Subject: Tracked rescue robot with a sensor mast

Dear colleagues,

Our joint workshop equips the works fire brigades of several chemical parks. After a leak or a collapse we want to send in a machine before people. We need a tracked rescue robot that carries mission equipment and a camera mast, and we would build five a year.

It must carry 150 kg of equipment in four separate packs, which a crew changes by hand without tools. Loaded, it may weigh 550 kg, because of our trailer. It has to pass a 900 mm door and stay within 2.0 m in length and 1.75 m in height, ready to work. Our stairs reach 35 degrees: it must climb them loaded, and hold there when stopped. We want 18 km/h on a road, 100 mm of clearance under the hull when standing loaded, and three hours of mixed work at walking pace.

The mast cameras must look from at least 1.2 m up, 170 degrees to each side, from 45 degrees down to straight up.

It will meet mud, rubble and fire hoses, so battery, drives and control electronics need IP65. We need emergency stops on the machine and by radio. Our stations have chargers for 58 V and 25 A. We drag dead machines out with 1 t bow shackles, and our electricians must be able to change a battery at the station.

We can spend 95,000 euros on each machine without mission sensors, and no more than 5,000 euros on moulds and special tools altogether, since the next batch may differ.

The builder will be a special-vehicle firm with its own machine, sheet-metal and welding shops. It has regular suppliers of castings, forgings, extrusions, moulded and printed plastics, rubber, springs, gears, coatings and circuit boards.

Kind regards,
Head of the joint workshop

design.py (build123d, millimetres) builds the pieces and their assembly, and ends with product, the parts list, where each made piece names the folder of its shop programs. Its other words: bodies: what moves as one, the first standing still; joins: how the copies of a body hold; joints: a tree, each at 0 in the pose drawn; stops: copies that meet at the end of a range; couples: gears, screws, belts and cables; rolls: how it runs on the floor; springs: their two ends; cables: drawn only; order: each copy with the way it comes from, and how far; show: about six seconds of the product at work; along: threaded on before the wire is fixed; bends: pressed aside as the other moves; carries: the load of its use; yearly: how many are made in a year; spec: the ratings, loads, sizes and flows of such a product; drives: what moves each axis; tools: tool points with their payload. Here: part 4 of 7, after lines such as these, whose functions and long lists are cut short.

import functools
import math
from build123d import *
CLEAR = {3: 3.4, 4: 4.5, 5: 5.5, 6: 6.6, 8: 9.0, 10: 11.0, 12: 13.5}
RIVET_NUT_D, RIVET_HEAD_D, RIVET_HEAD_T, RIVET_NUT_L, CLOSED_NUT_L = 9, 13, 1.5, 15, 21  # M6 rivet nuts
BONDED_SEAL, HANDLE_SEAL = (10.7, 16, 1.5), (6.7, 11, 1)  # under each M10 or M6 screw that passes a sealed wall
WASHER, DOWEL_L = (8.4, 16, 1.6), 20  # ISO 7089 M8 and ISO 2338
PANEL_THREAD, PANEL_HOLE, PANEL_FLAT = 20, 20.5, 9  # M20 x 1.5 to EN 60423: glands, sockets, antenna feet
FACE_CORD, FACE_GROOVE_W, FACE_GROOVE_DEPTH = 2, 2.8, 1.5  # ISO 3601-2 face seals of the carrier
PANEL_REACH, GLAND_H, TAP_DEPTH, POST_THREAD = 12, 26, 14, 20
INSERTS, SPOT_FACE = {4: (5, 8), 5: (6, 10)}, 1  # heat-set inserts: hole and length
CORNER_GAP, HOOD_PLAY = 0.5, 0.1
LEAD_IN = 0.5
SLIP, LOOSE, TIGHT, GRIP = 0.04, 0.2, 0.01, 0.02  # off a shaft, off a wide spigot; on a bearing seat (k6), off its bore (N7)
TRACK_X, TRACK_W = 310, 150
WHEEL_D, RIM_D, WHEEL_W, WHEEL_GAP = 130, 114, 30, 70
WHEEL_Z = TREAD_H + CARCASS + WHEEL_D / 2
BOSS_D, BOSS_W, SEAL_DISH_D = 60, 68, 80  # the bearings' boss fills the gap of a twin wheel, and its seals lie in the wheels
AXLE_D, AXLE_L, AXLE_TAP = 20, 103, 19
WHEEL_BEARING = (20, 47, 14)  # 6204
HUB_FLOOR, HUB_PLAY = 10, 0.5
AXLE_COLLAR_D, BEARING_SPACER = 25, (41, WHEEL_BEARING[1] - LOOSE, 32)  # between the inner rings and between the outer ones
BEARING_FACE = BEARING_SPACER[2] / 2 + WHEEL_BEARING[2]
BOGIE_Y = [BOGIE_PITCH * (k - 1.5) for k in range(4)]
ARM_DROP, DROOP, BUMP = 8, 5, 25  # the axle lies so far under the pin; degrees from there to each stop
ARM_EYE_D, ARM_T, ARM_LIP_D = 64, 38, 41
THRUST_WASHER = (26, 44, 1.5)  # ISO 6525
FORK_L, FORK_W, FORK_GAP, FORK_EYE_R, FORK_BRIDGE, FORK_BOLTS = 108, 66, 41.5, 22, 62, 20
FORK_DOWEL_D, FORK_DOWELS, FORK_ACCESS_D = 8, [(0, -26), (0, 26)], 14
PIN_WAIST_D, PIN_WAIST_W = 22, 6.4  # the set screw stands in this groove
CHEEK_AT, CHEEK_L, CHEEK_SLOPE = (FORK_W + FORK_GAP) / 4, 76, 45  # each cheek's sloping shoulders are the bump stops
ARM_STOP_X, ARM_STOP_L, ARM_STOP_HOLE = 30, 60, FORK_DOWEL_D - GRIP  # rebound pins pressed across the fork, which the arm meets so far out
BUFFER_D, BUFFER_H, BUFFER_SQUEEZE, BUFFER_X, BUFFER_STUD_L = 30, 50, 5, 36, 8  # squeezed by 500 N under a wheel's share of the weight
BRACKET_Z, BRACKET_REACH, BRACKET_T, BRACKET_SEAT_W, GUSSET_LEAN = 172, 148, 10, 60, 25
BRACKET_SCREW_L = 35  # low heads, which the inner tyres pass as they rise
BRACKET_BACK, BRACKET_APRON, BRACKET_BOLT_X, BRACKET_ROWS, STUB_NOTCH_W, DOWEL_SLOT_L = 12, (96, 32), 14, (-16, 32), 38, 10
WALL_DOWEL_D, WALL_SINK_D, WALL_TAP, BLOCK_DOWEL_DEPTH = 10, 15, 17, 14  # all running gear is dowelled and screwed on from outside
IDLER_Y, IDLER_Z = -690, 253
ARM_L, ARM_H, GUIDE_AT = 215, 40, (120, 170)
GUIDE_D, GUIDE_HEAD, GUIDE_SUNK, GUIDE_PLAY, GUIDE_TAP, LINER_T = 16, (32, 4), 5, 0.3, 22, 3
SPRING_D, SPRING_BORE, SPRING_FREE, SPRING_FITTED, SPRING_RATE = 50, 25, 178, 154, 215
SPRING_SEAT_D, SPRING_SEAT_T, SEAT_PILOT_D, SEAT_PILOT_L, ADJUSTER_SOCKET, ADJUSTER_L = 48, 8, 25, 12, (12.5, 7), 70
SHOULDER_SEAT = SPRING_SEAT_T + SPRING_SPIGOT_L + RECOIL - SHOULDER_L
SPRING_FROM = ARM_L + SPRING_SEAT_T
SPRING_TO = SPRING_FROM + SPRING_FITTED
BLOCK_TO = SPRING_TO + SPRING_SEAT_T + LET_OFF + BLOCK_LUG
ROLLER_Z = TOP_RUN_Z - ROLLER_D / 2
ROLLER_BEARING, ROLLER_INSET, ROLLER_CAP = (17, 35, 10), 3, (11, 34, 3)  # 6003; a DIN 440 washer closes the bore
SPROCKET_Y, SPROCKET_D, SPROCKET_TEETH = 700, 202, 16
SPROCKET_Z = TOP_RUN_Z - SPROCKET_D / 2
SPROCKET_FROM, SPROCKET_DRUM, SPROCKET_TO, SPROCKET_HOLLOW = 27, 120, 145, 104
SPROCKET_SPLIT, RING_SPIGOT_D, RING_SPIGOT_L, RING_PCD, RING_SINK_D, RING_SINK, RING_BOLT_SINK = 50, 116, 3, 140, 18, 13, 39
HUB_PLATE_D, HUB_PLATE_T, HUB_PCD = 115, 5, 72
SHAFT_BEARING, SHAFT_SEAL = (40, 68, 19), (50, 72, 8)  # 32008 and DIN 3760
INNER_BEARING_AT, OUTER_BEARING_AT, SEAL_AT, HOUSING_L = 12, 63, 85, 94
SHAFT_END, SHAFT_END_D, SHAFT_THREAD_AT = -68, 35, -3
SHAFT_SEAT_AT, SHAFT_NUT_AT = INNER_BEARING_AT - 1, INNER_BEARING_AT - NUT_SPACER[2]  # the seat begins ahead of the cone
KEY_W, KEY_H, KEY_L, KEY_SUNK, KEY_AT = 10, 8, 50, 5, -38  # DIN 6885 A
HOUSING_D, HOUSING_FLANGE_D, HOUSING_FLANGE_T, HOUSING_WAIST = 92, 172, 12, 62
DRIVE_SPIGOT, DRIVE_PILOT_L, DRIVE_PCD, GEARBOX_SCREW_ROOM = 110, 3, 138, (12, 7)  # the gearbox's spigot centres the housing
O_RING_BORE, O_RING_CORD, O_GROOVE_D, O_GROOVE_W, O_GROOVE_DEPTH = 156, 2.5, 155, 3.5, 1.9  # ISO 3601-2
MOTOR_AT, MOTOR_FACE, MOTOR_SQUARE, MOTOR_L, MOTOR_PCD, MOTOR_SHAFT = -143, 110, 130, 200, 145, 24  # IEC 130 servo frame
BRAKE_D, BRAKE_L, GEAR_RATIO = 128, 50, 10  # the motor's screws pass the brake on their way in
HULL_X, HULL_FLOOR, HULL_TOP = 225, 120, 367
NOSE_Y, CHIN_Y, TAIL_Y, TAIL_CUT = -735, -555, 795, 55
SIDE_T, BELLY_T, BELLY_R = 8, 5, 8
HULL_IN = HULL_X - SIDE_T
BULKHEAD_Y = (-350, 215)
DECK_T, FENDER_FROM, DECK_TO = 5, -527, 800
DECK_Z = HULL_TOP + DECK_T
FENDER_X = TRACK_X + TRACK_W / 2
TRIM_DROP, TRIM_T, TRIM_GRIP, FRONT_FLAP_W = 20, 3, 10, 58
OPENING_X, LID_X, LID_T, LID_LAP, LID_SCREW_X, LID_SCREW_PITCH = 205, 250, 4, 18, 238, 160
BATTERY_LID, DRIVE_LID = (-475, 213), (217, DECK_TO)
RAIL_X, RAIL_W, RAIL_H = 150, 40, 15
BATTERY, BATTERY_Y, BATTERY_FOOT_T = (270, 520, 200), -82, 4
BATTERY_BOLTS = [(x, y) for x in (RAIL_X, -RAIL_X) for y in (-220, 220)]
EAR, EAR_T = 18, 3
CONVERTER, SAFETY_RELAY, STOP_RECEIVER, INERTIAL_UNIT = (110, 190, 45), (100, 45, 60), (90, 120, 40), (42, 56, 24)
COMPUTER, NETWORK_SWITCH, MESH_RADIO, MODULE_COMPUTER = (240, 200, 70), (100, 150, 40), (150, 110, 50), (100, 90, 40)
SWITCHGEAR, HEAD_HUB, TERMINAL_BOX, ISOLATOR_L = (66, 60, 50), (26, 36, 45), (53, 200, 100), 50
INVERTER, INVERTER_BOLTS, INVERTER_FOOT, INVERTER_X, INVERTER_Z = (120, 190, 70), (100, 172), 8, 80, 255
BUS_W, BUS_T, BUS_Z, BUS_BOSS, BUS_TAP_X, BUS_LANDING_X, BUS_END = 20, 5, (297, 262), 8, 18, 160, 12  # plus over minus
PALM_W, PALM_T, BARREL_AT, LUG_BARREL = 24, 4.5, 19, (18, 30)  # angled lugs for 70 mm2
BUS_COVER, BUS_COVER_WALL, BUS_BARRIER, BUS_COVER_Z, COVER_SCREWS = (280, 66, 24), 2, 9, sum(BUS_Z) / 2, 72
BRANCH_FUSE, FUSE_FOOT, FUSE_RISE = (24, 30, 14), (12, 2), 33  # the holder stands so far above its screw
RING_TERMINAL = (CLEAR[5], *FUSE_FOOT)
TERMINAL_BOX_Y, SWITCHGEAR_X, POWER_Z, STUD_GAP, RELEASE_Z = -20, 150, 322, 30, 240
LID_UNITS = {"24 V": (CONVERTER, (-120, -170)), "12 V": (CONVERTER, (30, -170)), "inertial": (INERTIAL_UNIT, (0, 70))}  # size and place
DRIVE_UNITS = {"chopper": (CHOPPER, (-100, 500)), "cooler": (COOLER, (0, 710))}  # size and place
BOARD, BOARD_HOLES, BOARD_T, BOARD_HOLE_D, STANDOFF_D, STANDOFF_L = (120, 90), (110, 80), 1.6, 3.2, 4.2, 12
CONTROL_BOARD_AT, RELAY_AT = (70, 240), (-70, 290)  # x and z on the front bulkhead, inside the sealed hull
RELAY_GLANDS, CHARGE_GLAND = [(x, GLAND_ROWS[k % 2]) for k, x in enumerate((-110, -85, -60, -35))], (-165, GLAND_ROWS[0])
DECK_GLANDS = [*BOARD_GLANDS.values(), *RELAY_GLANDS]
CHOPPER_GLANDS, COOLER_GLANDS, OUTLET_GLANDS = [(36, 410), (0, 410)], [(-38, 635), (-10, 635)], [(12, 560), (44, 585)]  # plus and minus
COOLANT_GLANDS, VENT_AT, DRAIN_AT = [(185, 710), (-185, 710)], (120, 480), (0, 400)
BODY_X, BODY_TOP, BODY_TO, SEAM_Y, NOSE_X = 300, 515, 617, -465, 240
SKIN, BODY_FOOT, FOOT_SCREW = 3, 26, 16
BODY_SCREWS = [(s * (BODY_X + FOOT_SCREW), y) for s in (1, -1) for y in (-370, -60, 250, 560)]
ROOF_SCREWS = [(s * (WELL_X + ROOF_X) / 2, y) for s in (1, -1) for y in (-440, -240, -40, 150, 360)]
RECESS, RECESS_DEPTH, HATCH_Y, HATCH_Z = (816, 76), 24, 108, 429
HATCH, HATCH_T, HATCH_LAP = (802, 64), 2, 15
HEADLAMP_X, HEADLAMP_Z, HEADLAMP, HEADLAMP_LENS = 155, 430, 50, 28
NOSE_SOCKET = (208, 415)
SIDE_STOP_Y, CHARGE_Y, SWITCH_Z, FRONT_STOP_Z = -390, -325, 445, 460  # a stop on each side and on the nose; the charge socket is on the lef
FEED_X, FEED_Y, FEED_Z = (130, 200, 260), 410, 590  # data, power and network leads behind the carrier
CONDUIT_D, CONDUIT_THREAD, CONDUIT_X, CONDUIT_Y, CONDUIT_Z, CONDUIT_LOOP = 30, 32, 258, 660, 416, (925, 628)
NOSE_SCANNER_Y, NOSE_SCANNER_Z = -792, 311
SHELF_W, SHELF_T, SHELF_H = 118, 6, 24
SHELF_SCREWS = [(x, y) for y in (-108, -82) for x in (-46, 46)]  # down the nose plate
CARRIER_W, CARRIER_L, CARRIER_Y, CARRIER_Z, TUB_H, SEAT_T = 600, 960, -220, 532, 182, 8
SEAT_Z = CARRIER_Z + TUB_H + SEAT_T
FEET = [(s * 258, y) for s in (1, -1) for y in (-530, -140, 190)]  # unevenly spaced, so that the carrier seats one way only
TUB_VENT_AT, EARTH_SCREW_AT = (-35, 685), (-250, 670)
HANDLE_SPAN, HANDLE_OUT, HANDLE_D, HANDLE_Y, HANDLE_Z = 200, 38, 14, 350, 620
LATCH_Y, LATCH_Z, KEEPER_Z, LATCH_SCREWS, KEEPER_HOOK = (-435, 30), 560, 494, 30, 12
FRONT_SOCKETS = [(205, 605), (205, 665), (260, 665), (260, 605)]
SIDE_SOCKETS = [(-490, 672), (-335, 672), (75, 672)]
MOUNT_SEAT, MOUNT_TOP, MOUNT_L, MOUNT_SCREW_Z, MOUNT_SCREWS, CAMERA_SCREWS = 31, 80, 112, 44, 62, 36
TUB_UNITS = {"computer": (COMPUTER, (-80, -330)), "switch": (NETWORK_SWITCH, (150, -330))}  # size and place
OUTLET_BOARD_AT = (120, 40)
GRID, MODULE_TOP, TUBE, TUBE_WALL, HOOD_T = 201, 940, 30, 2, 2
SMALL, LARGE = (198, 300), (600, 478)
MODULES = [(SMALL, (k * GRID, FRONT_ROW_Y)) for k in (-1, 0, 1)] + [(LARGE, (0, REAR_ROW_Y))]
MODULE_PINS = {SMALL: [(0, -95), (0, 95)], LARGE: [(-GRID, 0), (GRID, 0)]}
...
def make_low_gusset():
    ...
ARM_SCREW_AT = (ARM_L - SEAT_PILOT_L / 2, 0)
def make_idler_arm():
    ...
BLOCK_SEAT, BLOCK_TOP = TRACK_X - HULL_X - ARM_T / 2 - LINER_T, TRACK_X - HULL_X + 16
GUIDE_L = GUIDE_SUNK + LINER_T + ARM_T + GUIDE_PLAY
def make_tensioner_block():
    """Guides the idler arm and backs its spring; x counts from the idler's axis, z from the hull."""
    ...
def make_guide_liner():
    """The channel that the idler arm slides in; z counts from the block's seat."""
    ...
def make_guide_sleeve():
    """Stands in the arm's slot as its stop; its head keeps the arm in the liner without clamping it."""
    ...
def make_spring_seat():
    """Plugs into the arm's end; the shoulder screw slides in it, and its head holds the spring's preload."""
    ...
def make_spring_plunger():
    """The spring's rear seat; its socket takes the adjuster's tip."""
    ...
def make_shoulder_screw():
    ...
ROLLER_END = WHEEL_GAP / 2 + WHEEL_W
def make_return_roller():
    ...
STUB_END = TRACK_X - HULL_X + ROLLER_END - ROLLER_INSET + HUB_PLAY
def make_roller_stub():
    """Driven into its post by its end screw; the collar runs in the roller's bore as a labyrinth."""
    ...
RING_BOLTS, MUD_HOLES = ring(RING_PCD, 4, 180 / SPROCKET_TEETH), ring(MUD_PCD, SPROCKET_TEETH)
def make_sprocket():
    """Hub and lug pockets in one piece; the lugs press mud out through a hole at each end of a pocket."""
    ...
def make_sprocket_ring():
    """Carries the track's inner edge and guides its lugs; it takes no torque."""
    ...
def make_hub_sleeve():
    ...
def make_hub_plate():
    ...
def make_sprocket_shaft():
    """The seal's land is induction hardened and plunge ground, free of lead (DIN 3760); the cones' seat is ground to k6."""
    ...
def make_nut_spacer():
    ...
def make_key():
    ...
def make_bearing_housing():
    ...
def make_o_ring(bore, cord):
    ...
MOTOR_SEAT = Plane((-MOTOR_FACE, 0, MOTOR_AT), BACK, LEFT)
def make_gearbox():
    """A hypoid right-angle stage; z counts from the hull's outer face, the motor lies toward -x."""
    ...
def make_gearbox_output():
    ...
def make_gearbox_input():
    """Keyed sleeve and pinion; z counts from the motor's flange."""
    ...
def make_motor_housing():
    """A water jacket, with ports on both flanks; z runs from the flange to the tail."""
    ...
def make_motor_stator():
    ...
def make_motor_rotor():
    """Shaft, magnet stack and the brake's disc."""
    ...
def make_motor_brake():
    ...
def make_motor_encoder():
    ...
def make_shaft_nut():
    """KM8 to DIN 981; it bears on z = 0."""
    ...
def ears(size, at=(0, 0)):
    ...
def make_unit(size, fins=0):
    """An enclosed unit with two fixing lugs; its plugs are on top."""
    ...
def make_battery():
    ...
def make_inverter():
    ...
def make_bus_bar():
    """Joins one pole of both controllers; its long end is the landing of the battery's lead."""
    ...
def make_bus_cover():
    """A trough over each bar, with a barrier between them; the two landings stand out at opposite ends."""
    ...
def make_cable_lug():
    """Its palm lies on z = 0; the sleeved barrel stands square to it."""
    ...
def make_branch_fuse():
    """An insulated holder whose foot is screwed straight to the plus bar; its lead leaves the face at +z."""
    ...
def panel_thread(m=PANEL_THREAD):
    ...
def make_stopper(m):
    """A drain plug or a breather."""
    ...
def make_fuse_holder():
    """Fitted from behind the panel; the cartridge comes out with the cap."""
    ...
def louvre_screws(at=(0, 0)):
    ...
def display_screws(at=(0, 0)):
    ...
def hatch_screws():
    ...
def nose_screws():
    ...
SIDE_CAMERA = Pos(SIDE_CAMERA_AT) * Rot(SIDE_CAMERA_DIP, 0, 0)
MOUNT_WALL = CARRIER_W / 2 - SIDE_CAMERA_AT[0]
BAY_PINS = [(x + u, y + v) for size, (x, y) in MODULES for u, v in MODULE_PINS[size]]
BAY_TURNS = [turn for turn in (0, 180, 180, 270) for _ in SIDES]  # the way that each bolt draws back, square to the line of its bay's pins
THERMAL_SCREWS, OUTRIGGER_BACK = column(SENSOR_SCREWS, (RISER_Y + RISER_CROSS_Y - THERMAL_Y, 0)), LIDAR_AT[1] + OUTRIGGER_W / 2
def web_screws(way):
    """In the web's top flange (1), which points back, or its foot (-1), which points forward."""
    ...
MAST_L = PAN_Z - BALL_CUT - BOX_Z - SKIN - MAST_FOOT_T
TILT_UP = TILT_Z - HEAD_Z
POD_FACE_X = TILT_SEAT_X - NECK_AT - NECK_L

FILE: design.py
def round_about(r, z, count, start=90):
    """Planes that look outward from the z axis."""
    return [Plane((x, y, z), UP, (x, y, 0)) for x, y in ring(2 * r, count, start)]


def make_mast_tube():
    with BuildPart() as tube:
        sleeve(MAST_D - 2 * MAST_WALL, MAST_D, 0, MAST_L)
        for face in round_about(MAST_D / 2, MAST_L - MAST_SPIGOT_L / 2, 3):
            holes(face, [(0, 0)], CLEAR[5], 2 * MAST_WALL)
        holes(front_face(-MAST_D / 2), [(0, MAST_PORT_Z)], MAST_PORT_D, MAST_D / 2)
    return tube.part


def make_mast_grommet():
    with BuildPart() as grommet:
        turned([(MAST_D + more, z) for more, z in ((-1, -SKIN - 2), (8, -SKIN - 2), (8, 0), (22, 0), (22, 3), (4, 10), (-1, 10))])
    return grommet.part


def make_port_grommet():
    with BuildPart() as grommet:
        sleeve(MAST_PORT_D / 2, MAST_PORT_D, -MAST_WALL - 2, 0)
        sleeve(MAST_PORT_D / 2, MAST_PORT_D + 6, 0, 2)
    return grommet.part


def ball_slice(z0, z1):
    Sphere(BALL_D / 2)
    sleeve(0, BALL_D + 2, z0, z1, Mode.INTERSECT)


def make_pan_bowl():
    """The lower half of the pan housing; the actuator's flange lies on z = 0."""
    spigot, end, c = MAST_SPIGOT_D, -BALL_CUT - MAST_SPIGOT_L, LEAD_IN
    with BuildPart() as bowl:
        ball_slice(-BALL_CUT, BALL_SPLIT)
        turned([(0, end), (spigot - 2, end), (spigot, end + 1), (spigot, BALL_SPLIT), (BALL_PILOT - SLIP, BALL_SPLIT), (BALL_PILOT - SLIP, -c),
                (BALL_PILOT - SLIP - 2 * c, 0), (0, 0)])
        turned([(0, end), (BOWL_BORE, end), (BOWL_BORE, -BOWL_DEPTH), (SERVO_D, -BOWL_DEPTH), (SERVO_D, -c), (SERVO_D + 2 * c, 0), (0, 0)], Mode.SUBTRACT)
        blind_taps(level(0), ring(SERVO_PCD, 4), 4, SERVO_TAP)
        blind_taps(level(BALL_SPLIT), ring(BALL_PCD, 4, 45), 4, SERVO_TAP)
        for face in round_about(spigot / 2, end + MAST_SPIGOT_L / 2, 3):
            holes(face, [(0, 0)], 5, spigot / 2 - 5)
    return bowl.part


def neck_seat(plane, play):
    """Room for the actuator's nose, the stop pin, the neck's bearing and its seal; z counts from the back of the actuator's flange."""
    bearing, seal, shoulder, c = NECK_BEARING[1] + play, NECK_SEAL[1] + max(play, 0), NECK_BEARING_AT + NECK_BEARING[2], LEAD_IN
    turned([(0, 0), (SERVO_NOSE_D + 0.4, 0), (SERVO_NOSE_D + 0.4, NECK_BEARING_AT - 3), (bearing, NECK_BEARING_AT - 1), (bearing, shoulder),
            (bearing - 5, shoulder), (bearing - 5, BALL_CUT - NECK_SEAL[2]), (seal, BALL_CUT - NECK_SEAL[2]), (seal, BALL_CUT - c),
            (seal + 2 * c, BALL_CUT), (0, BALL_CUT)], Mode.SUBTRACT, plane)
    spot = Plane(plane.from_local_coords((0, STOP_PIN_R + DOWEL_L, STOP_PIN_Z)), plane.x_dir, plane.y_dir)
    holes(spot, [(0, 0)], STOP_PIN_D + max(play, 0), DOWEL_L)
    holes(spot.offset(DOWEL_L), [(0, 0)], STOP_SPOT_D, DOWEL_L)


def make_pan_cap():
    with BuildPart() as cap:
        ball_slice(BALL_SPLIT, BALL_CUT)
        sleeve(0, BALL_PILOT, BALL_SPLIT, SERVO_NOSE - 6, Mode.SUBTRACT)
        neck_seat(Plane.XY, -GRIP)
        with BuildSketch(front_face(STOP_PIN_R + DOWEL_L)):  # a flat for drilling the stop pin's hole
            SlotCenterPoint((0, STOP_PIN_Z + STOP_FLAT_L / 2), (0, STOP_PIN_Z), STOP_SPOT_D)
        extrude(amount=-DOWEL_L, mode=Mode.SUBTRACT)
        holes(level(BALL_CUT), ring(BALL_PCD, 4, 45), CLEAR[4], BALL_D)
        holes(level(BALL_CUT), ring(BALL_PCD, 4, 45), CAP_SINK_D, BALL_CUT - CAP_SINK_Z)
    return cap.part


def make_servo_case():
    with BuildPart() as case:
        turned([(0, -SERVO_L), (SERVO_D - SLIP, -SERVO_L), (SERVO_D - SLIP, 0), (SERVO_FLANGE_D, 0), (SERVO_FLANGE_D, SERVO_FLANGE_T),
                (SERVO_NOSE_D, SERVO_FLANGE_T), (SERVO_NOSE_D, SERVO_NOSE), (OUTPUT_D + 0.1, SERVO_NOSE), (OUTPUT_D + 0.1, 16.1),
                (OUTPUT_D + 4.1, 16.1), (OUTPUT_D + 4.1, 9.9), (0, 9.9)])
        holes(level(SERVO_FLANGE_T), ring(SERVO_PCD, 4), CLEAR[4], SERVO_FLANGE_T)
    return case.part


def make_servo_output():
    with BuildPart() as output:
        turned([(0, 10), (OUTPUT_D + 4, 10), (OUTPUT_D + 4, 16), (OUTPUT_D, 16), (OUTPUT_D, SERVO_FACE), (OUTPUT_PILOT - SLIP, SERVO_FACE),
                (OUTPUT_PILOT - SLIP, NECK_AT + 2.5), (OUTPUT_PILOT - 1, NECK_AT + 3), (0, NECK_AT + 3)])
        holes(level(SERVO_FACE), ring(OUTPUT_PCD, 4, 45), 4, SERVO_TAP)
    return output.part


def stop_ring(travel):
    """Clamped between output and neck; its lug meets the pin, which stands at +y, at each end of the travel."""
    ends = [90 - angle for angle in travel]
    with BuildPart() as stop:
        with BuildSketch():
            with BuildLine():
                lug = CenterArc((0, 0), STOP_LUG_D / 2, ends[0], 360 + ends[1] - ends[0])
                Polyline(lug @ 1, (0, 0), lug @ 0)
            make_face()
            for end in ends:
                Rectangle(STOP_LUG_D, STOP_PIN_D, end, (Align.MIN, Align.CENTER), Mode.SUBTRACT)
            Circle(STOP_RING_D / 2)
        extrude(amount=STOP_RING_T)
        holes(level(STOP_RING_T), [(0, 0)], OUTPUT_PILOT + LOOSE, STOP_RING_T)
        holes(level(STOP_RING_T), ring(OUTPUT_PCD, 4, 45), CLEAR[4], STOP_RING_T)
    return stop.part


def make_pan_stop():
    return stop_ring(PAN_RANGE)


def make_tilt_stop():
    return stop_ring(TILT_RANGE)


NECK_SCREW_AT, NECK_SHOULDER = NECK_L + NECK_SPIGOT_L / 2, NECK_BEARING_AT + NECK_BEARING[2] - NECK_AT


def make_neck():
    """Joins an actuator's output to the head or to the camera pod."""
    shaft, seal, spigot, top = NECK_BEARING[0], NECK_SEAL[0], NECK_SPIGOT_D - 0.2, NECK_L + NECK_SPIGOT_L
    with BuildPart() as neck:
        turned([(OUTPUT_PILOT, 0), (shaft - 1.5, 0), (shaft, 2), (shaft, NECK_SHOULDER), (seal - 0.6, NECK_SHOULDER), (seal, NECK_SHOULDER + 1),
                (seal, NECK_FLANGE_AT), (COLUMN_D, NECK_FLANGE_AT), (COLUMN_D, NECK_L),
                (spigot, NECK_L), (spigot, top - 1), (spigot - 2, top), (NECK_BORE, top), (NECK_BORE, NECK_FLOOR), (OUTPUT_PILOT, NECK_FLOOR)])
        holes(level(NECK_FLOOR), ring(OUTPUT_PCD, 4, 45), CLEAR[4], NECK_FLOOR)
        holes(front_face(-COLUMN_D / 2), [(0, NECK_SCREW_AT)], 4, COLUMN_D)
    return neck.part


def make_neck_plug():
    """Keeps condensate out of the pan neck's cup."""
    flange_d, t, depth = NECK_PLUG
    with BuildPart() as plug:
        turned([(0, 0), (NECK_BORE - 2 * t, 0), (NECK_BORE - 2 * t, -depth), (NECK_BORE - 1, -depth), (NECK_BORE + 1, t - depth), (NECK_BORE + 1, 0),
                (flange_d, 0), (flange_d, t), (0, t)])
    return plug.part


def cross_screw_holes(x, z, d, sunk=4):
    """Two screws along y through the wall of a round socket, each on a flat."""
    for s in SIDES:
        face = Plane((x, s * (d / 2 - SPOT_FACE), z), RIGHT, (0, s, 0))
        holes(face, [(0, 0)], CLEAR[4], 8)
        holes(face.offset(sunk), [(0, 0)], 10, sunk)


def upright_loft(rows, y=0, wall=0, mode=Mode.ADD):
    loft([outline(corners(w - 2 * wall, l - 2 * wall, (shift, y)), level(z), r - wall) for z, w, l, r, shift in rows], mode=mode)


def barrel_cowl(wall=0, mode=Mode.ADD):
    """The body over and under the barrel, in which the head's leads pass the tilt drive; with a wall, its hollow."""
    sections = [outline(mirrored([(l / 2 - wall, TILT_UP + under + wall), (l / 2 - wall, TILT_UP + over - wall)]), side_face(x), r - wall)
                for x, l, under, over, r in COWL_ROWS]
    with BuildPart(mode=Mode.PRIVATE) as cowl:
        loft(sections)
        if wall:
            split(bisect_by=side_face(COWL_ROWS[0][0] + wall / 2))
            split(bisect_by=side_face(COWL_ROWS[-1][0] - wall), keep=Keep.BOTTOM)
    add(cowl.part, mode=mode)


def make_mast_head():
    """Column, head and the barrel of the tilt drive in one."""
    tilt, top = Plane((0, 0, TILT_UP), BACK, RIGHT), level(HEAD_ROWS[-1][0])
    lamp, seat = front_face(SPOTLIGHT_AT[1]), TILT_SEAT_X - SERVO_FLANGE_T
    with BuildPart() as head:
        upright_loft(HEAD_ROWS)
        barrel_cowl()
        sleeve(0, BARREL_D, TILT_SEAT_X - BALL_CUT, BARREL_TO, plane=tilt)
        bosses(front_face(-6), [SPOTLIGHT_AT[::2]], SPOTLIGHT_D + 8, -SPOTLIGHT_AT[1] - 6)
        barrel_cowl(COWL_WALL, Mode.SUBTRACT)
        holes(lamp, [SPOTLIGHT_AT[::2]], SPOTLIGHT_D + 0.3, SPOTLIGHT_L - 2)
        holes(lamp, [(SPOTLIGHT_AT[0], SPOTLIGHT_AT[2] + 12)], 8, 44)
        sleeve(0, BARREL_BORE, seat, BARREL_TO, Mode.SUBTRACT, tilt)
        neck_seat(Plane((TILT_SEAT_X, 0, TILT_UP), UP, LEFT), LOOSE)
        sleeve(0, NECK_SPIGOT_D, 0, TILT_UP - BARREL_D / 2 - 6, Mode.SUBTRACT)
        holes(top.offset(-20), [(TILT_SEAT_X + 6, 0)], 14, HEAD_ROWS[-1][0] - 20)  # cable way
        window(top, (0, 0), HEAD_WINDOW, HEAD_WINDOW, 6, 36)
        holes(front_face(0), [(0, NECK_SPIGOT_L + 1)], WEEP_D, COLUMN_D)  # drains the column above the neck's plug
        insert_holes(tilt.offset(seat), ring(SERVO_PCD, 4), 4)
        insert_holes(top, column(STALK_SCREWS), 4)
        cross_screw_holes(0, NECK_SPIGOT_L / 2, COLUMN_D)
        cross_screw_holes(BARREL_TO - END_CAP_SPIGOT / 2, TILT_UP, BARREL_D)
    return head.part


def make_end_cap():
    """Closes the barrel and carries the head's network hub; z points outward."""
    spigot = END_CAP_D
    with BuildPart() as cap:
        turned([(PANEL_THREAD, -END_CAP_SPIGOT), (spigot - 2, -END_CAP_SPIGOT), (spigot, 1 - END_CAP_SPIGOT), (spigot, 0), (BARREL_D, 0),
                (BARREL_D, END_CAP_T - 5), (BARREL_D - 10, END_CAP_T), (PANEL_THREAD, END_CAP_T)])
        blind_taps(ceiling(-END_CAP_SPIGOT), ears(HEAD_HUB), 5, END_CAP_TAP)
        for face in round_about(spigot / 2, -END_CAP_SPIGOT / 2, 2):
            blind_taps(face, [(0, 0)], 4, END_CAP_TAP)
    return cap.part


def pod_section(plane):
    with BuildSketch(plane) as section, Locations(((POD_FRONT + POD_BACK) / 2, POD_TOP)):
        Rectangle(POD_BACK - POD_FRONT, POD_TOP + COLUMN_D / 2, align=(Align.CENTER, Align.MAX))
        fillet(section.vertices().group_by(Axis.Y)[0], 28)
        fillet(section.vertices().group_by(Axis.Y)[-1], 12)
    return section.sketch

def make_camera_pod():
    """Drawn about the tilt axis (x), from the neck's flange. The hollow keel takes the plugs and the slack of the cameras' leads."""
    end, middle, (sole, *_, sole_x) = Plane((-POD_L, 0, 0), BACK, RIGHT), (POD_FRONT + POD_BACK) / 2, KEEL_ROWS[-1]
    with BuildPart(mode=Mode.PRIVATE) as hollow:
        upright_loft(KEEL_ROWS, middle, KEEL_WALL)
        split(bisect_by=level(sole + 2 * KEEL_WALL))
        split(bisect_by=level(-COLUMN_D / 2 - 2), keep=Keep.BOTTOM)
    with BuildPart() as pod:
        upright_loft(KEEL_ROWS, middle)
        fillet(pod.edges().group_by(Axis.Z)[0], 8)
        extrude(pod_section(end), POD_L)
        add(hollow.part, mode=Mode.SUBTRACT)
        window(Plane.XY, (-NECK_SPIGOT_L - 21, 0), 30, 30, 3, COLUMN_D)
        holes(level(sole + 2 * KEEL_WALL), [(sole_x, middle)], WEEP_D, 2 * KEEL_WALL)
        holes(side_face(0), [(0, 0)], NECK_SPIGOT_D, NECK_SPIGOT_L + 2)
        holes(side_face(0), [(0, 0)], NECK_SPIGOT_D - 8, POD_L)
        window(side_face(-4), ((POD_FRONT + POD_BACK) / 2, LENS_Z), POD_BACK - POD_FRONT - 2 * POD_WALL, 2 * (POD_TOP - POD_WALL - LENS_Z), 3, POD_L)
        window(side_face(-NECK_SPIGOT_L - 4), (0, LENS_Z / 2), 30, LENS_Z, 3, POD_L)
        holes(front_face(POD_FRONT), [(x, LENS_Z) for x in LENS_X], PANEL_HOLE, POD_WALL)
        holes(end.offset(12), POD_SCREWS, 2.2, 12)
        cross_screw_holes(-NECK_SPIGOT_L / 2, 0, COLUMN_D, sunk=20)
    return pod.part


def make_pod_lid():
    with BuildPart() as lid:
        extrude(pod_section(Plane.XY), SKIN)
        holes(level(SKIN), POD_SCREWS, CLEAR[3], SKIN)
        holes(level(SKIN), [(0, 0)], PANEL_HOLE, SKIN)
    return lid.part


def make_tapping_screw():
    with BuildPart() as screw:
        turned([(0, -13), (0.6, -13), (2.9, -10.7), (2.9, 0), (5.5, 0), (5.5, 1.4), (3.8, 2.4), (0, 2.4)])
    return screw.part


def make_camera_stalk():
    """A stem with a sun hood for the stereo camera."""
    w, t, h = STEREO
    with BuildPart() as stalk:
        extrude(outline(corners(*STALK_FOOT), r=17), STALK_FOOT_T)
        upright_loft(STALK_ROWS)
        extrude(outline(corners(w + 14, h + 14, (STEREO_X, STALK_H + h / 2 + 5)), front_face(0), r=4), t / 2 + 4, both=True)
        window(front_face(-t), (STEREO_X, STALK_H + h / 2 + 5), w + 1, h + 1, 4, 1.5 * t)
        holes(front_face(0), pair(STEREO_SCREWS, (STEREO_X, STALK_H + h / 2 + 5)), CLEAR[3], t)
        holes(level(STALK_FOOT_T), column(STALK_SCREWS), CLEAR[4], STALK_FOOT_T)
        holes(level(STALK_H + h / 2), [(STALK_BORE_X, 0)], STALK_BORE, STALK_H + h)
        holes(level(STALK_H + h / 2), [(x, t / 4) for x in POCKET_DRAINS], WEEP_D, h)
        window(SOLE, (0, 0), *[STALK_GASKET[0] + 2 * LOOSE] * 2, 8, STALK_RECESS)
    return stalk.part


def make_stalk_gasket():
    w, t = STALK_GASKET
    with BuildPart() as gasket:
        extrude(outline(corners(w, w), r=8), t)
        window(level(t), (0, 0), HEAD_WINDOW, HEAD_WINDOW, 6, t)
    return gasket.part


def make_stalk_grommet():
    with BuildPart() as grommet:
        turned([(STEREO_LEAD, -STALK_PLUG_L), (STALK_BORE - 1, -STALK_PLUG_L), (STALK_BORE + 1.5, 3 - STALK_PLUG_L), (STALK_BORE + 1.5, 0), (STEREO_LEAD, 0)])
    return grommet.part


def make_stereo_camera():
    """Its back is at z = 0."""
    w, t, h = STEREO
    with BuildPart() as camera:
        extrude(outline(corners(w, h), r=5), t)
        holes(level(t), [(x, 0) for x in (-30, -8, 20, 34)], 10, 1.5)
        holes(SOLE, pair(STEREO_SCREWS), 3, 6)
    return camera.part


def make_hose_elbow():
    """A swivelling elbow gland; its mouth points along +x."""
    with BuildPart() as elbow:
        turned([(0, 0), (32, 0), (32, ELBOW_H + 12), (24, ELBOW_H + 17), (0, ELBOW_H + 17)])
        bosses(side_face(0), [(0, ELBOW_H)], 28, ELBOW_REACH)
        panel_thread()
        holes(level(ELBOW_H + 8), [(0, 0)], 14, ELBOW_H + 8 + PANEL_REACH)
        holes(side_face(ELBOW_REACH), [(0, ELBOW_H)], 13, ELBOW_REACH)
        with Locations((0, 0, ELBOW_H)):
            Sphere(12.5, mode=Mode.SUBTRACT)  # room for the cable's bend
    return elbow.part


# ---------------------------------------------------------------- places

def aim(at, z, x=None):
    return Plane(at, x, z).location


def outward(s, x, y, z):
    """On side s: z points away from the robot, y up."""
    return aim((s * x, y, z), (s, 0, 0), (0, s, 0))


def lengthwise(s, x, y, z):
    """On side s: z points away from the robot, x to the rear."""
    return aim((s * x, y, z), (s, 0, 0), BACK)


def each(frames, *places):
    return [frame * place for frame in frames for place in places]


def spots(points, z=0, turn=Location()):
    return [Pos(x, y, z) * turn for x, y in points]


def copies(piece, places):
    return [place * piece for place in places]


def lift(z):
    return Pos(0, 0, z)


UPRIGHT, HANGING = Rot(-90, 0, 0), Rot(90, 0, 0)  # a part's z along +y or -y
AFT, FORE = Rot(0, 90, 0), Rot(0, -90, 0)  # a part's z along +x or -x
bogies = [outward(s, TRACK_X, y, WHEEL_Z + ARM_DROP) for s in SIDES for y in BOGIE_Y]
swing_arms = each(bogies, Location(), Rot(0, 180, 0))
brackets = [outward(s, HULL_X, y, BRACKET_Z) for s in SIDES for y in BOGIE_Y]
low_brackets, tall_brackets = brackets[::4], brackets[1:4] + brackets[5:]
gussets = [Pos(s * BRACKET_SEAT_W / 2, BRACKET_T) * Rot(0, 0, -s * GUSSET_LEAN) * aim((x, 0, 0), LEFT, UP) for s, x in zip(SIDES, (BRACKET_T, 0))]
idlers = [lengthwise(s, TRACK_X, IDLER_Y, IDLER_Z) for s in SIDES]
blocks = each(idlers, lift(HULL_X - TRACK_X))
stations = each(swing_arms, Pos(*AXLE_AT)) + idlers
wheel_halves = [station * Rot(0, 0, 35 * k) * half for k, station in enumerate(stations) for half in (Location(), FLIP)]
rollers = [outward(s, TRACK_X, y, ROLLER_Z) for s in SIDES for y in BOGIE_Y[1:3]]
stubs = each(rollers, lift(HULL_X - TRACK_X))
wheel_bearings = each(stations, lift(-BEARING_FACE), lift(BEARING_FACE - WHEEL_BEARING[2]))
roller_bearings = each(rollers, lift(ROLLER_INSET - ROLLER_END), lift(ROLLER_END - ROLLER_INSET - ROLLER_BEARING[2]))
drives = [lengthwise(s, HULL_X, SPROCKET_Y, SPROCKET_Z) for s in SIDES]
shaft_bearings = each(drives, lift(INNER_BEARING_AT), lift(OUTER_BEARING_AT))
motors = [aim(at.position, FRONT, UP) for at in each(drives, MOTOR_SEAT.location)]
guides = each(blocks, *[Pos(x, 0, BLOCK_SEAT - GUIDE_SUNK) for x in GUIDE_AT])
housing_seats = each(drives, *spots(ring(DRIVE_PCD, 6), HOUSING_FLANGE_T))
ring_seats, ring_nut_seats = each(drives, *spots(RING_BOLTS, SPROCKET_TO - RING_BOLT_SINK)), each(drives, *spots(RING_BOLTS, SPROCKET_FROM + RING_SINK, FLIP))


def forward(x, y, z):
    return aim((x, y, z), FRONT, RIGHT)


def rearward(x, y, z):
    return aim((x, y, z), BACK, LEFT)


def behind(frames, t, points=((0, 0),)):
    """For nuts and screws on the far side of a panel."""
    return each(frames, *spots(points, -t, FLIP))


def lugs(*units):
    return [place for size, frame in units for place in each([frame], *spots(ears(size)))]


def laid_out(units, z):
    return {name: (size, Pos(*at, z)) for name, (size, at) in units.items()}


inverters = [rearward(s * INVERTER_X, BULKHEAD_Y[1] + BELLY_T / 2, INVERTER_Z) for s in SIDES]
INVERTER_Y = BULKHEAD_Y[1] + BELLY_T / 2 + INVERTER[2]
bus_bars = [rearward(0, INVERTER_Y + BUS_BOSS, z) * Rot(0, 0, turn) for z, turn in zip(BUS_Z, (180, 0))]
bus_cover, landings = rearward(0, INVERTER_Y, BUS_COVER_Z), each(bus_bars, Pos(BUS_LANDING_X, 0))
cable_lugs = [landings[0] * lift(BUS_T), landings[1] * FLIP]  # the plus lead comes from the tail, the minus lead from the battery
landing_seats = [landings[0] * lift(BUS_T + PALM_T), landings[1] * lift(BUS_T)]
landing_nut_seats = [landings[0] * FLIP, landings[1] * FLIP * lift(PALM_T)]
branch_fuses, return_taps = ([rearward(s * BUS_TAP_X, INVERTER_Y + BUS_BOSS + BUS_T, z) for s in SIDES] for z in BUS_Z)  # chopper, cooler
main_fuse, isolator, contactor = (forward(k * SWITCHGEAR_X, TAIL_Y - BELLY_T, POWER_Z) for k in (-1, 0, 1))
relay = SAFETY_RELAY, forward(RELAY_AT[0], BULKHEAD_Y[0] - BELLY_T / 2, RELAY_AT[1])
on_lid, on_drive_lid = laid_out(LID_UNITS, LID_Z), laid_out(DRIVE_UNITS, LID_Z)
in_box, in_tub = laid_out(BOX_UNITS, BOX_Z + SKIN), laid_out(TUB_UNITS, CARRIER_Z + SKIN)
boards = [forward(CONTROL_BOARD_AT[0], BULKHEAD_Y[0] + BELLY_T / 2 - STANDOFF_L, CONTROL_BOARD_AT[1]), Pos(*OUTLET_BOARD_AT, CARRIER_Z + STANDOFF_L)]
release_socket, charge_socket = rearward(0, TAIL_Y, RELEASE_Z), outward(-1, BODY_X, CHARGE_Y, SWITCH_Z)
feed_glands = [Pos(x, FEED_Y, BODY_TOP) for x in FEED_X[:2]]
conduit_glands = [rearward(CONDUIT_X, BODY_TO, CONDUIT_Z), Pos(CONDUIT_X, CONDUIT_Y, PLATFORM_Z) * FLIP]
keepers, latches = ([outward(s, BODY_X, y, z) for s in SIDES for y in LATCH_Y] for z in (KEEPER_Z, LATCH_Z))
hatches = [outward(s, BODY_X - RECESS_DEPTH, HATCH_Y, HATCH_Z) for s in SIDES]
headlamps = [forward(s * HEADLAMP_X, NOSE_Y, HEADLAMP_Z) for s in SIDES]
nose_socket = forward(NOSE_SOCKET[0], NOSE_Y, NOSE_SOCKET[1])

beacon = outward(1, BEACON_X, BEACON_Y, BOX_Z - ANGLE_HOLE[1])
beacon_gland, antenna_gland = spots(TRAY_GLANDS, BOX_Z, FLIP)
antenna = Pos(ANTENNA_X, BOX_TO + ANGLE_HOLE[1], ANTENNA_Z)
angles = [aim((BEACON_X, BEACON_Y - ANGLE_HOLE[0], BOX_Z), DOWN, FRONT), aim((ANTENNA_X - ANGLE_HOLE[0], BOX_TO, ANTENNA_Z), BACK, RIGHT)]
ports = [outward(s, BOX_X, *PORT_AT) for s in SIDES]
stop_buttons = [rearward(s * STOP_X, BOX_TO, STOP_Z) for s in SIDES]
side_stop, reset_button, stop_whip = outward(-1, BODY_X, SIDE_STOP_Y, SWITCH_Z), rearward(RESET_X, BOX_TO, STOP_Z), Pos(*STOP_WHIP_AT, BOX_Z) * FLIP
right_stop, front_stop = outward(1, BODY_X, SIDE_STOP_Y, SWITCH_Z), forward(0, NOSE_Y, FRONT_STOP_Z)
body_stops = [side_stop, right_stop, front_stop]
handles = [outward(s, BOX_X, *BOX_HANDLE) for s in SIDES] + [outward(s, CARRIER_W / 2, CARRIER_Y + j * HANDLE_Y, HANDLE_Z) for s in SIDES for j in SIDES]

mast_foot, head, tilt_axis = Pos(0, MAST_Y, BOX_Z + SKIN), Pos(0, MAST_Y, HEAD_Z), Pos(0, MAST_Y, TILT_Z)
servos = [Pos(0, MAST_Y, PAN_Z), aim((TILT_SEAT_X, MAST_Y, TILT_Z), LEFT, UP)]
necks = each(servos, lift(NECK_AT))
pod, end_cap = tilt_axis * Pos(POD_FACE_X, 0), aim((BARREL_TO, MAST_Y, TILT_Z), RIGHT, DOWN)
pod_lid = pod * side_face(-POD_L - SKIN).location
pod_cameras = [pod * forward(x, POD_FRONT, LENS_Z) for x in LENS_X]
head_hub = end_cap * lift(-END_CAP_SPIGOT - HUB_SPACER[2]) * FLIP
stalk = head * lift(HEAD_ROWS[-1][0])
stereo = stalk * forward(STEREO_X, STEREO[1] / 2, STALK_H + STEREO[2] / 2 + 5)
elbows = [*[Pos(*at, BOX_TOP) * Rot(0, 0, turn) for at, turn in zip(HOSE_FEET, HOSE_TURNS)], aim(pod_lid.position, LEFT, DOWN), end_cap * lift(END_CAP_T)]

front_sockets = [forward(x, CARRIER_Y - CARRIER_L / 2, z) for x, z in FRONT_SOCKETS]
side_sockets = [outward(1, CARRIER_W / 2, y, z) for y, z in SIDE_SOCKETS]
rear_sockets = [rearward(x, CARRIER_Y + CARRIER_L / 2, FEED_Z) for x in FEED_X]
carrier_sockets = front_sockets + side_sockets + rear_sockets
data_sockets, sensor_sockets = front_sockets[1:] + side_sockets[:2], [nose_socket, front_sockets[0], side_sockets[2]]
release_knobs = [outward(-1, CARRIER_W / 2, y, RELEASE_KNOB_Z) for y in RELEASE_KNOB_Y]
tub_vent = outward(1, CARRIER_W / 2, *TUB_VENT_AT)
pillar_ends, in_face_groove = spots(FEET, CARRIER_Z + SKIN) + spots(FEET, SEAT_Z - SEAT_T, FLIP), lift(FACE_GROOVE_DEPTH - FACE_CORD / 2)

trays = [Pos(*at, SEAT_Z + TUBE) for _, at in MODULES]
module_pins = [tray * place for tray, (size, _) in zip(trays, MODULES) for place in spots(MODULE_PINS[size], -TUBE)]
locks = [Pos(*at, SEAT_Z - SEAT_T) * Rot(0, 0, turn) * FLIP for at, turn in zip(BAY_PINS, BAY_TURNS)]
lock_bolts = each(locks, lift(BOLT_Z) * AFT)
module_plugs, bay_sockets = each(trays, Pos(*BAY_PLUG_AT) * Rot(0, 180, 0)), each(trays, Pos(*BAY_PLUG_AT, -TUBE))
module_computers = each(trays, Pos(*MODULE_COMPUTER_AT, SKIN))
fans = [*each(trays[1:3], forward(0, -SMALL[1] / 2, FAN_Z)), trays[2] * outward(1, SMALL[0] / 2, SMALL_SIDE_FAN_Y, FAN_Z),
        trays[3] * outward(1, LARGE[0] / 2, LARGE_SIDE_FAN_Y, FAN_Z)]
display, louvre = trays[2] * forward(0, -SMALL[1] / 2, DISPLAY_Z), trays[3] * outward(1, LARGE[0] / 2, *LOUVRE_AT)
fan_blank = trays[0] * forward(0, -SMALL[1] / 2, FAN_Z)
rear_handle = rearward(0, SMALL[1] / 2, MODULE_HANDLE_Z)
module_handles = [*each(trays[:2], forward(0, -SMALL[1] / 2, MODULE_HANDLE_Z), rear_handle), *each(trays[2:3], Pos(0, TOP_HANDLE_Y, HOOD_H), rear_handle),
                  *each(trays[3:], *[outward(s, LARGE[0] / 2, 0, MODULE_HANDLE_Z) for s in SIDES])]
hood_sides = each(trays[:3], side_face(-SMALL[0] / 2).location, side_face(SMALL[0] / 2 - HOOD_T).location)
whip, cluster, compass = trays[0] * lift(HOOD_H), trays[1] * lift(HOOD_H), trays[3] * Pos(0, COMPASS_Y, HOOD_H)
cluster_glands = each([cluster], *spots(CLUSTER_GLANDS))
charge_gland = Pos(*CHARGE_GLAND, DECK_Z)
small_glands = [(spots(DECK_GLANDS, DECK_Z), DECK_T), (spots(COOLER_GLANDS, LID_Z), LID_T), ([beacon_gland, antenna_gland], SKIN), (cluster_glands, HOOD_T)]
sensor_deck = cluster * lift(CLUSTER_BASE_T + RISER_H + SENSOR_PLATE_T)
top_shelf, lidar = sensor_deck * lift(TOWER_H), sensor_deck * Pos(*LIDAR_AT, OUTRIGGER_Z) * FLIP
thermal = cluster * Pos(-RISER_X - (RISER[0] + THERMAL[0]) / 2, THERMAL_Y, THERMAL_Z)
detector = sensor_deck * forward(DETECTOR_X, OUTRIGGER_BACK - OUTRIGGER_T, DETECTOR_Z)
interface = INTERFACE_BOX, sensor_deck * aim((TOWER_W / 2, *INTERFACE_AT), RIGHT, DOWN)
scanners = [Pos(0, NOSE_SCANNER_Y, NOSE_SCANNER_Z), top_shelf * Pos(0, TOP_SCANNER_Y, SHELF_H)]

# Where screws enter sheet, on the sheet's near face
shelf_seats = each([lift(HULL_FLOOR) * nose_plate().location], *spots(SHELF_SCREWS))
contactor_seats, inverter_seats = lugs((SWITCHGEAR, contactor)), each(inverters, *spots(corners(*INVERTER_BOLTS)))
body_seats = spots(BODY_SCREWS + nose_screws(), DECK_Z)
hatch_seats, port_seats = each(hatches, *spots(hatch_screws())), each(ports, *spots(pair(PORT_SCREWS)))
keeper_seats, latch_seats = (each(frames, *spots(pair(LATCH_SCREWS))) for frames in (keepers, latches))
web_foot_seats, web_top_seats = spots(web_screws(-1), BODY_TOP), spots(web_screws(1), PLATFORM_Z)
angle_seats = [at * Pos(hand * u, v) for at, hand in zip(angles, (-1, 1)) for u, v in ANGLE_SCREWS]
box_seats = [face(x, y, BOX_Z + TAB_SCREW_Z) for face, y in ((forward, BOX_FROM), (rearward, BOX_TO)) for x in BOX_SCREW_X]
frame_seats = [outward(s, BOX_FRAME_X, y, BOX_Z + z) for s in SIDES for y, z in BOX_SIDE_SCREWS]
handle_seats, earth_seat = behind(handles, SKIN, pair(HANDLE_SPAN)), forward(EARTH_SCREW_AT[0], CARRIER_Y - CARRIER_L / 2, EARTH_SCREW_AT[1])
mount_seats = each([SIDE_CAMERA], *[outward(1, MOUNT_WALL, y, z) for y, z in pair(MOUNT_SCREWS, (0, MOUNT_SCREW_Z))])
hood_seats = [*[each([tray], *[Rot(0, 0, a) * forward(x, -SMALL[1] / 2, TAB_SCREW_Z) for a in (0, 180) for x in SMALL_TABS]) for tray in trays[:3]],
              each(trays[3:], *[outward(s, LARGE[0] / 2, y, TAB_SCREW_Z) for s in SIDES for y in LARGE_TABS])]
blank_seats, *fan_seats = [each([fan], *spots(corners(FAN_SCREWS, FAN_SCREWS))) for fan in (fan_blank, *fans)]
display_seats, louvre_seats = each([display], *spots(display_screws())), each([louvre], *spots(louvre_screws()))
brains = [(MODULE_COMPUTER, frame) for frame in module_computers]
TRAY_NAMES = ("Small tray-1", "Small tray-2", "Small tray-3", "Large tray-1")

# The nuts behind them, by the sheet that they are pressed into
sheet_nuts = {
    "Blind nut": {"Belly-1": behind(shelf_seats + contactor_seats, BELLY_T), "Battery lid-1": behind(lugs(*on_lid.values()), LID_T),
                  "Drive lid-1": behind(lugs(*on_drive_lid.values()), LID_T), "Carrier tub-1": behind(mount_seats + lugs(*in_tub.values()), SKIN),
                  "Carrier front-1": behind([earth_seat], SKIN)},
    "Blind nut M4": {"Carrier tub-1": behind(latch_seats, SKIN)},
    "Clinch nut M3": {sheet: behind(seats, HOOD_T) for sheet, seats in (
        ("Sensor hood-1", fan_seats[0]), ("Display hood-1", fan_seats[1] + display_seats), ("Fan side-1", fan_seats[2]),
        ("Large hood-1", fan_seats[3] + louvre_seats), ("Radio hood-1", blank_seats))},
    "Clinch nut M4": {"Body shell-1": behind(keeper_seats, SKIN), "Box tray-1": behind(box_seats, 2 * SKIN + HOOD_PLAY),
                      "Side recess-1": behind(hatch_seats[:6], HATCH_T), "Side recess-2": behind(hatch_seats[6:], HATCH_T),
                      "Box side-1": behind(port_seats[:2], SKIN), "Box side-2": behind(port_seats[2:], SKIN),
                      **{tray: behind(seats, HOOD_T + HOOD_PLAY + SKIN) for tray, seats in zip(TRAY_NAMES, hood_seats)}},
    "Clinch nut M5": {"Bulkhead-1": behind(lugs(relay), BELLY_T), "Body shell-1": behind(web_foot_seats + spots(ROOF_SCREWS, BODY_TOP), SKIN),
                      "Stand web-1": behind(web_top_seats, SKIN), "Box tray-1": behind(lugs(*in_box.values()) + angle_seats[:2], SKIN),
                      "Box hood-1": behind(angle_seats[2:], SKIN),
                      **{tray: behind(lugs(brain), SKIN) for tray, brain in zip(TRAY_NAMES, brains)}},
    "Clinch nut M6": {"Bulkhead-2": behind(inverter_seats, BELLY_T), "Deck-1": behind(body_seats, DECK_T)}}


def nut_places(name):
    return sum(sheet_nuts[name].values(), [])


def runners(size):
    return spots(pair(size[0] - TUBE), -TUBE / 2, UPRIGHT)


def crossbars(size):
    return spots(column(size[1] - TUBE), -TUBE / 2, Rot(0, 90, 0))


def cross_screws(x, z, d):
    return [forward(x, SPOT_FACE - d / 2, z), rearward(x, d / 2 - SPOT_FACE, z)]


if __name__ == "__main__":
    assembly = Compound(children=[
        lift(HULL_FLOOR) * make_belly(),  # Belly-1
        *copies(make_hull_side(), [side_face(x).location for x in (HULL_IN, -HULL_X)]),  # Hull side
        *copies(make_bogie_post(), [outward(s, HULL_IN, y, BRACKET_Z) for s in SIDES for y in BOGIE_Y[::3]]),  # Bogie post
        *copies(make_roller_post(), [outward(s, HULL_IN, y, BRACKET_Z) for s in SIDES for y in BOGIE_Y[1:3]]),  # Roller post
        *copies(make_tensioner_pad(), each(blocks, *spots(BLOCK_DOWELS, -SIDE_T))),  # Tensioner pad
        *copies(make_bulkhead(), [aim((0, y + BELLY_T / 2, FLOOR_Z), FRONT, RIGHT) for y in BULKHEAD_Y]),  # Bulkhead
        *copies(make_battery_rail(), spots(pair(2 * RAIL_X, (0, BATTERY_Y)), FLOOR_Z)),  # Battery rail
        lift(HULL_TOP) * make_deck(),  # Deck-1
        *copies(make_side_skirt(), [aim((s * FENDER_X, (FENDER_FROM + DECK_TO) / 2, HULL_TOP), (0, -s, 0), (s, 0, 0)) for s in SIDES]),  # Side skirt
        *copies(make_mud_flap(), [aim((s * TRACK_X, DECK_TO, HULL_TOP), RIGHT, BACK) for s in SIDES]),  # Mud flap
        *copies(make_front_flap(), [aim((s * (FENDER_X - TRIM_GRIP - 1 - FRONT_FLAP_W / 2), FENDER_FROM, HULL_TOP), LEFT, FRONT) for s in SIDES]),  # Front flap
        *copies(make_track(), [side_face(s * TRACK_X).location for s in SIDES]),  # Track

        *copies(make_low_back(), low_brackets),  # Low back
        *copies(make_low_gusset(), each(low_brackets, *gussets)),  # Low gusset
        *copies(make_bracket_back(), tall_brackets),  # Bracket back
        *copies(make_bracket_gusset(), each(tall_brackets, *gussets)),  # Bracket gusset
        *copies(make_bracket_seat(), each(brackets, UPRIGHT)),  # Bracket seat
        *copies(make_dowel(WALL_DOWEL_D), each(brackets, *spots(BRACKET_DOWELS, -SIDE_T))),  # Bracket dowel
        *copies(make_low_screw(BRACKET_SCREW_L), each(brackets, *spots(BRACKET_BOLTS, BRACKET_BACK))),  # Bracket screw
        *copies(make_bogie_fork(), bogies),  # Bogie fork
        *copies(make_dowel(FORK_DOWEL_D), each(bogies, *[Pos(x, FORK_TOP - DOWEL_L / 2, z) * UPRIGHT for x, z in FORK_DOWELS])),  # Fork dowel
        *copies(make_cap_screw(10, 25), each(bogies, *[Pos(0, FORK_TOP + BRACKET_T, s * FORK_BOLTS / 2) * UPRIGHT for s in SIDES])),  # Fork screw
        *copies(make_buffer(), each(bogies, *spots(pair(2 * BUFFER_X, (0, BUFFER_SEAT)), 0, HANGING))),  # Rubber spring
        *copies(make_bogie_pin(), bogies),  # Bogie pin
        *copies(make_set_screw(6, 10), each(bogies, Pos(0, -PIN_WAIST_D / 2 - 10, CHEEK_AT) * HANGING)),  # Pin set screw
        *copies(make_dowel(FORK_DOWEL_D, ARM_STOP_L), each(bogies, *spots(ARM_STOPS, -ARM_STOP_L / 2))),  # Arm stop
        *copies(make_swing_arm(), swing_arms),  # Swing arm
        *copies(make_bush(), each(swing_arms, lift(ARM_T / 2))),  # Arm bush
        *copies(make_ring(*THRUST_WASHER), each(bogies, lift(-THRUST_WASHER[2] / 2))),  # Thrust washer
        *copies(make_outer_ring(WHEEL_BEARING), wheel_bearings),  # Wheel bearing outer
        *copies(make_inner_ring(WHEEL_BEARING), wheel_bearings),  # Wheel bearing inner
        *copies(make_bearing_spacer(), each(stations, lift(-BEARING_SPACER[2] / 2))),  # Bearing spacer
        *copies(make_circlip(), each(stations, lift(BEARING_FACE))),  # Circlip
        *copies(make_wheel_axle(), stations),  # Wheel axle
        *copies(make_road_wheel(), wheel_halves),  # Road wheel
        *copies(make_v_ring(), each(wheel_halves, lift(BOSS_W / 2))),  # Wheel seal
        *copies(make_tyre(), each(wheel_halves, lift((WHEEL_GAP + WHEEL_W) / 2))),  # Tyre
        *copies(make_button_screw(10, 25), each(wheel_halves, lift(AXLE_L / 2 + HUB_PLAY + HUB_FLOOR))),  # Wheel screw
        *copies(make_tensioner_block(), blocks),  # Tensioner block
        *copies(make_dowel(WALL_DOWEL_D), each(blocks, *spots(BLOCK_DOWELS, -SIDE_T))),  # Block dowel
        *copies(make_cap_screw(8, 35), each(blocks, *spots(BLOCK_BOLTS, BRACKET_BACK))),  # Block screw
        *copies(make_guide_liner(), each(blocks, lift(BLOCK_SEAT))),  # Guide liner
        *copies(make_idler_arm(), idlers),  # Idler arm
        *copies(make_guide_sleeve(), guides),  # Guide sleeve
        *copies(make_cap_screw(10, 70), each(guides, lift(GUIDE_L + GUIDE_HEAD[1]))),  # Guide screw
        *copies(make_spring_seat(), each(idlers, Pos(ARM_L, 0) * AFT)),  # Spring seat
        *copies(make_spring_plunger(), each(idlers, Pos(SPRING_TO + SPRING_SEAT_T, 0) * FORE)),  # Spring plunger
        *copies(make_shoulder_screw(), each(idlers, Pos(ARM_L + SHOULDER_SEAT, 0) * FORE)),  # Shoulder screw
        *copies(make_set_screw(6, 10), each(idlers, Pos(*ARM_SCREW_AT, (SEAT_PILOT_D - SLIP) / 2 + 10))),  # Arm screw
        *copies(make_ring(SPRING_BORE, SPRING_D, SPRING_FITTED), each(idlers, Pos(SPRING_FROM, 0) * AFT)),  # Recoil spring
        *copies(make_hex_bolt(12, ADJUSTER_L, 18, 7.5), each(idlers, Pos(SPRING_TO + SPRING_SEAT_T - ADJUSTER_SOCKET[1] + ADJUSTER_L, 0) * AFT)),  # Adjuster
        *copies(make_nut(12, 18, 6), each(idlers, Pos(BLOCK_TO, 0) * AFT)),  # Adjuster nut
        *copies(make_roller_stub(), stubs),  # Roller stub
        *copies(make_return_roller(), rollers),  # Return roller
        *copies(make_outer_ring(ROLLER_BEARING), roller_bearings),  # Roller bearing outer
        *copies(make_inner_ring(ROLLER_BEARING), roller_bearings),  # Roller bearing inner
        *copies(make_ring(*ROLLER_CAP), each(stubs, lift(STUB_END))),  # Roller washer
        *copies(make_button_screw(10, 16), each(stubs, lift(STUB_END + ROLLER_CAP[2]))),  # Roller screw
        *copies(make_bearing_housing(), drives),  # Bearing housing
        *copies(make_o_ring(O_RING_BORE, O_RING_CORD), each(drives, lift(O_GROOVE_DEPTH - O_RING_CORD / 2))),  # Housing O-ring
        *copies(make_ring(*BONDED_SEAL), housing_seats),  # Housing seal
        *copies(make_cap_screw(10, 35), each(housing_seats, lift(BONDED_SEAL[2]))),  # Housing screw
        *copies(make_outer_ring(SHAFT_BEARING), shaft_bearings),  # Shaft bearing cup
        *copies(make_inner_ring(SHAFT_BEARING), shaft_bearings),  # Shaft bearing cone
        *copies(make_lip_seal(SHAFT_SEAL), each(drives, lift(SEAL_AT))),  # Shaft seal
        *copies(make_sprocket_shaft(), drives),  # Sprocket shaft
        *copies(make_nut_spacer(), each(drives, lift(SHAFT_NUT_AT))),  # Nut spacer
        *copies(make_shaft_nut(), each(drives, lift(SHAFT_NUT_AT) * FLIP)),  # Shaft nut
        *copies(make_key(), each(drives, aim((0, SHAFT_END_D / 2 - KEY_SUNK, KEY_AT), BACK, UP))),  # Shaft key
        *copies(make_sprocket(), drives),  # Sprocket
        *copies(make_sprocket_ring(), drives),  # Sprocket ring
        *copies(make_ring(*WASHER), ring_seats + ring_nut_seats),  # Ring washer
        *copies(make_cap_screw(8, 80), each(ring_seats, lift(WASHER[2]))),  # Ring screw
        *copies(make_nut(8, 13, 9.2), each(ring_nut_seats, lift(WASHER[2]))),  # Ring nut
        *copies(make_hub_sleeve(), each(drives, *spots(ring(HUB_PCD, 6), SPROCKET_TO, FLIP))),  # Hub sleeve
        *copies(make_hub_plate(), each(drives, lift(SPROCKET_TO))),  # Hub plate
        *copies(make_button_screw(10, 50), each(drives, *spots(ring(HUB_PCD, 6), SPROCKET_TO + HUB_PLATE_T))),  # Sprocket screw
        *copies(make_gearbox(), drives),  # Gearbox
        *copies(make_gearbox_output(), drives),  # Gearbox output
        *copies(make_gearbox_input(), motors),  # Gearbox input
        *copies(make_cap_screw(6, 20), each(drives, *spots(GEARBOX_BOLTS))),  # Gearbox screw
        *copies(make_motor_housing(), motors),  # Motor housing
        *copies(make_motor_stator(), motors),  # Motor stator
        *copies(make_motor_rotor(), motors),  # Motor rotor
        *copies(make_motor_brake(), each(motors, lift(MOTOR_L))),  # Motor brake
        *copies(make_motor_encoder(), each(motors, lift(MOTOR_L + BRAKE_L))),  # Motor encoder
        *copies(make_cap_screw(8, 25), each(motors, *spots(ring(MOTOR_PCD, 4, 45), 12))),  # Motor screw
        Pos(*DRAIN_AT, HULL_FLOOR) * make_drain_boss(),  # Drain boss-1
        Pos(*DRAIN_AT, HULL_FLOOR) * FLIP * make_stopper(12),  # Drain plug-1
        *copies(make_clinch_nut(5, blind=True), nut_places("Blind nut")),  # Blind nut
        *copies(make_clinch_nut(4, blind=True), nut_places("Blind nut M4")),  # Blind nut M4
        *copies(make_clinch_nut(3), nut_places("Clinch nut M3")),  # Clinch nut M3
        *copies(make_clinch_nut(4), nut_places("Clinch nut M4")),  # Clinch nut M4
        *copies(make_clinch_nut(5), nut_places("Clinch nut M5")),  # Clinch nut M5
        *copies(make_clinch_nut(6), nut_places("Clinch nut M6")),  # Clinch nut M6
        *copies(make_rivet_nut(RIVET_NUT_L), spots(side_screws(BATTERY_LID) + side_screws(DRIVE_LID), DECK_Z) + frame_seats),  # Rivet nut
        *copies(make_rivet_nut(CLOSED_NUT_L), spots(end_screws(BATTERY_LID) + end_screws(DRIVE_LID), DECK_Z) + spots(controller_screws(), LID_Z)),  # Closed rivet nut
        *copies(make_inverter(), inverters),  # Motor controller
        *copies(make_cap_screw(6, 20), each(inverter_seats, lift(INVERTER_FOOT))),  # Controller screw
        *copies(make_bus_bar(), bus_bars),  # Bus bar
        *copies(make_cap_screw(8, 16), each(bus_bars, *spots(pair(2 * INVERTER_X), BUS_T))),  # Terminal screw
        branch_fuses[0] * make_branch_fuse(),  # Chopper fuse-1
        branch_fuses[1] * make_branch_fuse(),  # Cooler fuse-1
        *copies(make_ring(*RING_TERMINAL), return_taps),  # Ring terminal
        *copies(make_cap_screw(5, 10), each(branch_fuses + return_taps, lift(FUSE_FOOT[1]))),  # Lug screw
        *copies(make_cable_lug(), cable_lugs),  # Cable lug
        *copies(make_ring(*WASHER), landing_seats + landing_nut_seats),  # Landing washer
        *copies(make_cap_screw(8, 25), each(landing_seats, lift(WASHER[2]))),  # Landing screw
        *copies(make_nut(8, 13, 9.2), each(landing_nut_seats, lift(WASHER[2]))),  # Landing nut
        bus_cover * make_bus_cover(),  # Bus cover-1
        *copies(make_cap_screw(4, 35), each([bus_cover], *spots(pair(COVER_SCREWS), BUS_COVER[2]))),  # Cover screw
        contactor * make_unit(SWITCHGEAR),  # Contactor-1
        *copies(make_cap_screw(5, 16), each(contactor_seats, lift(EAR_T))),  # Contactor screw
        main_fuse * make_fuse_holder(),  # Main fuse-1
        Pos(0, BATTERY_Y, FLOOR_Z + RAIL_H) * make_battery(),  # Battery-1
        *copies(make_cap_screw(8, 16), each([Pos(0, BATTERY_Y)], *spots(BATTERY_BOLTS, FLOOR_Z + RAIL_H + BATTERY_FOOT_T))),  # Battery screw
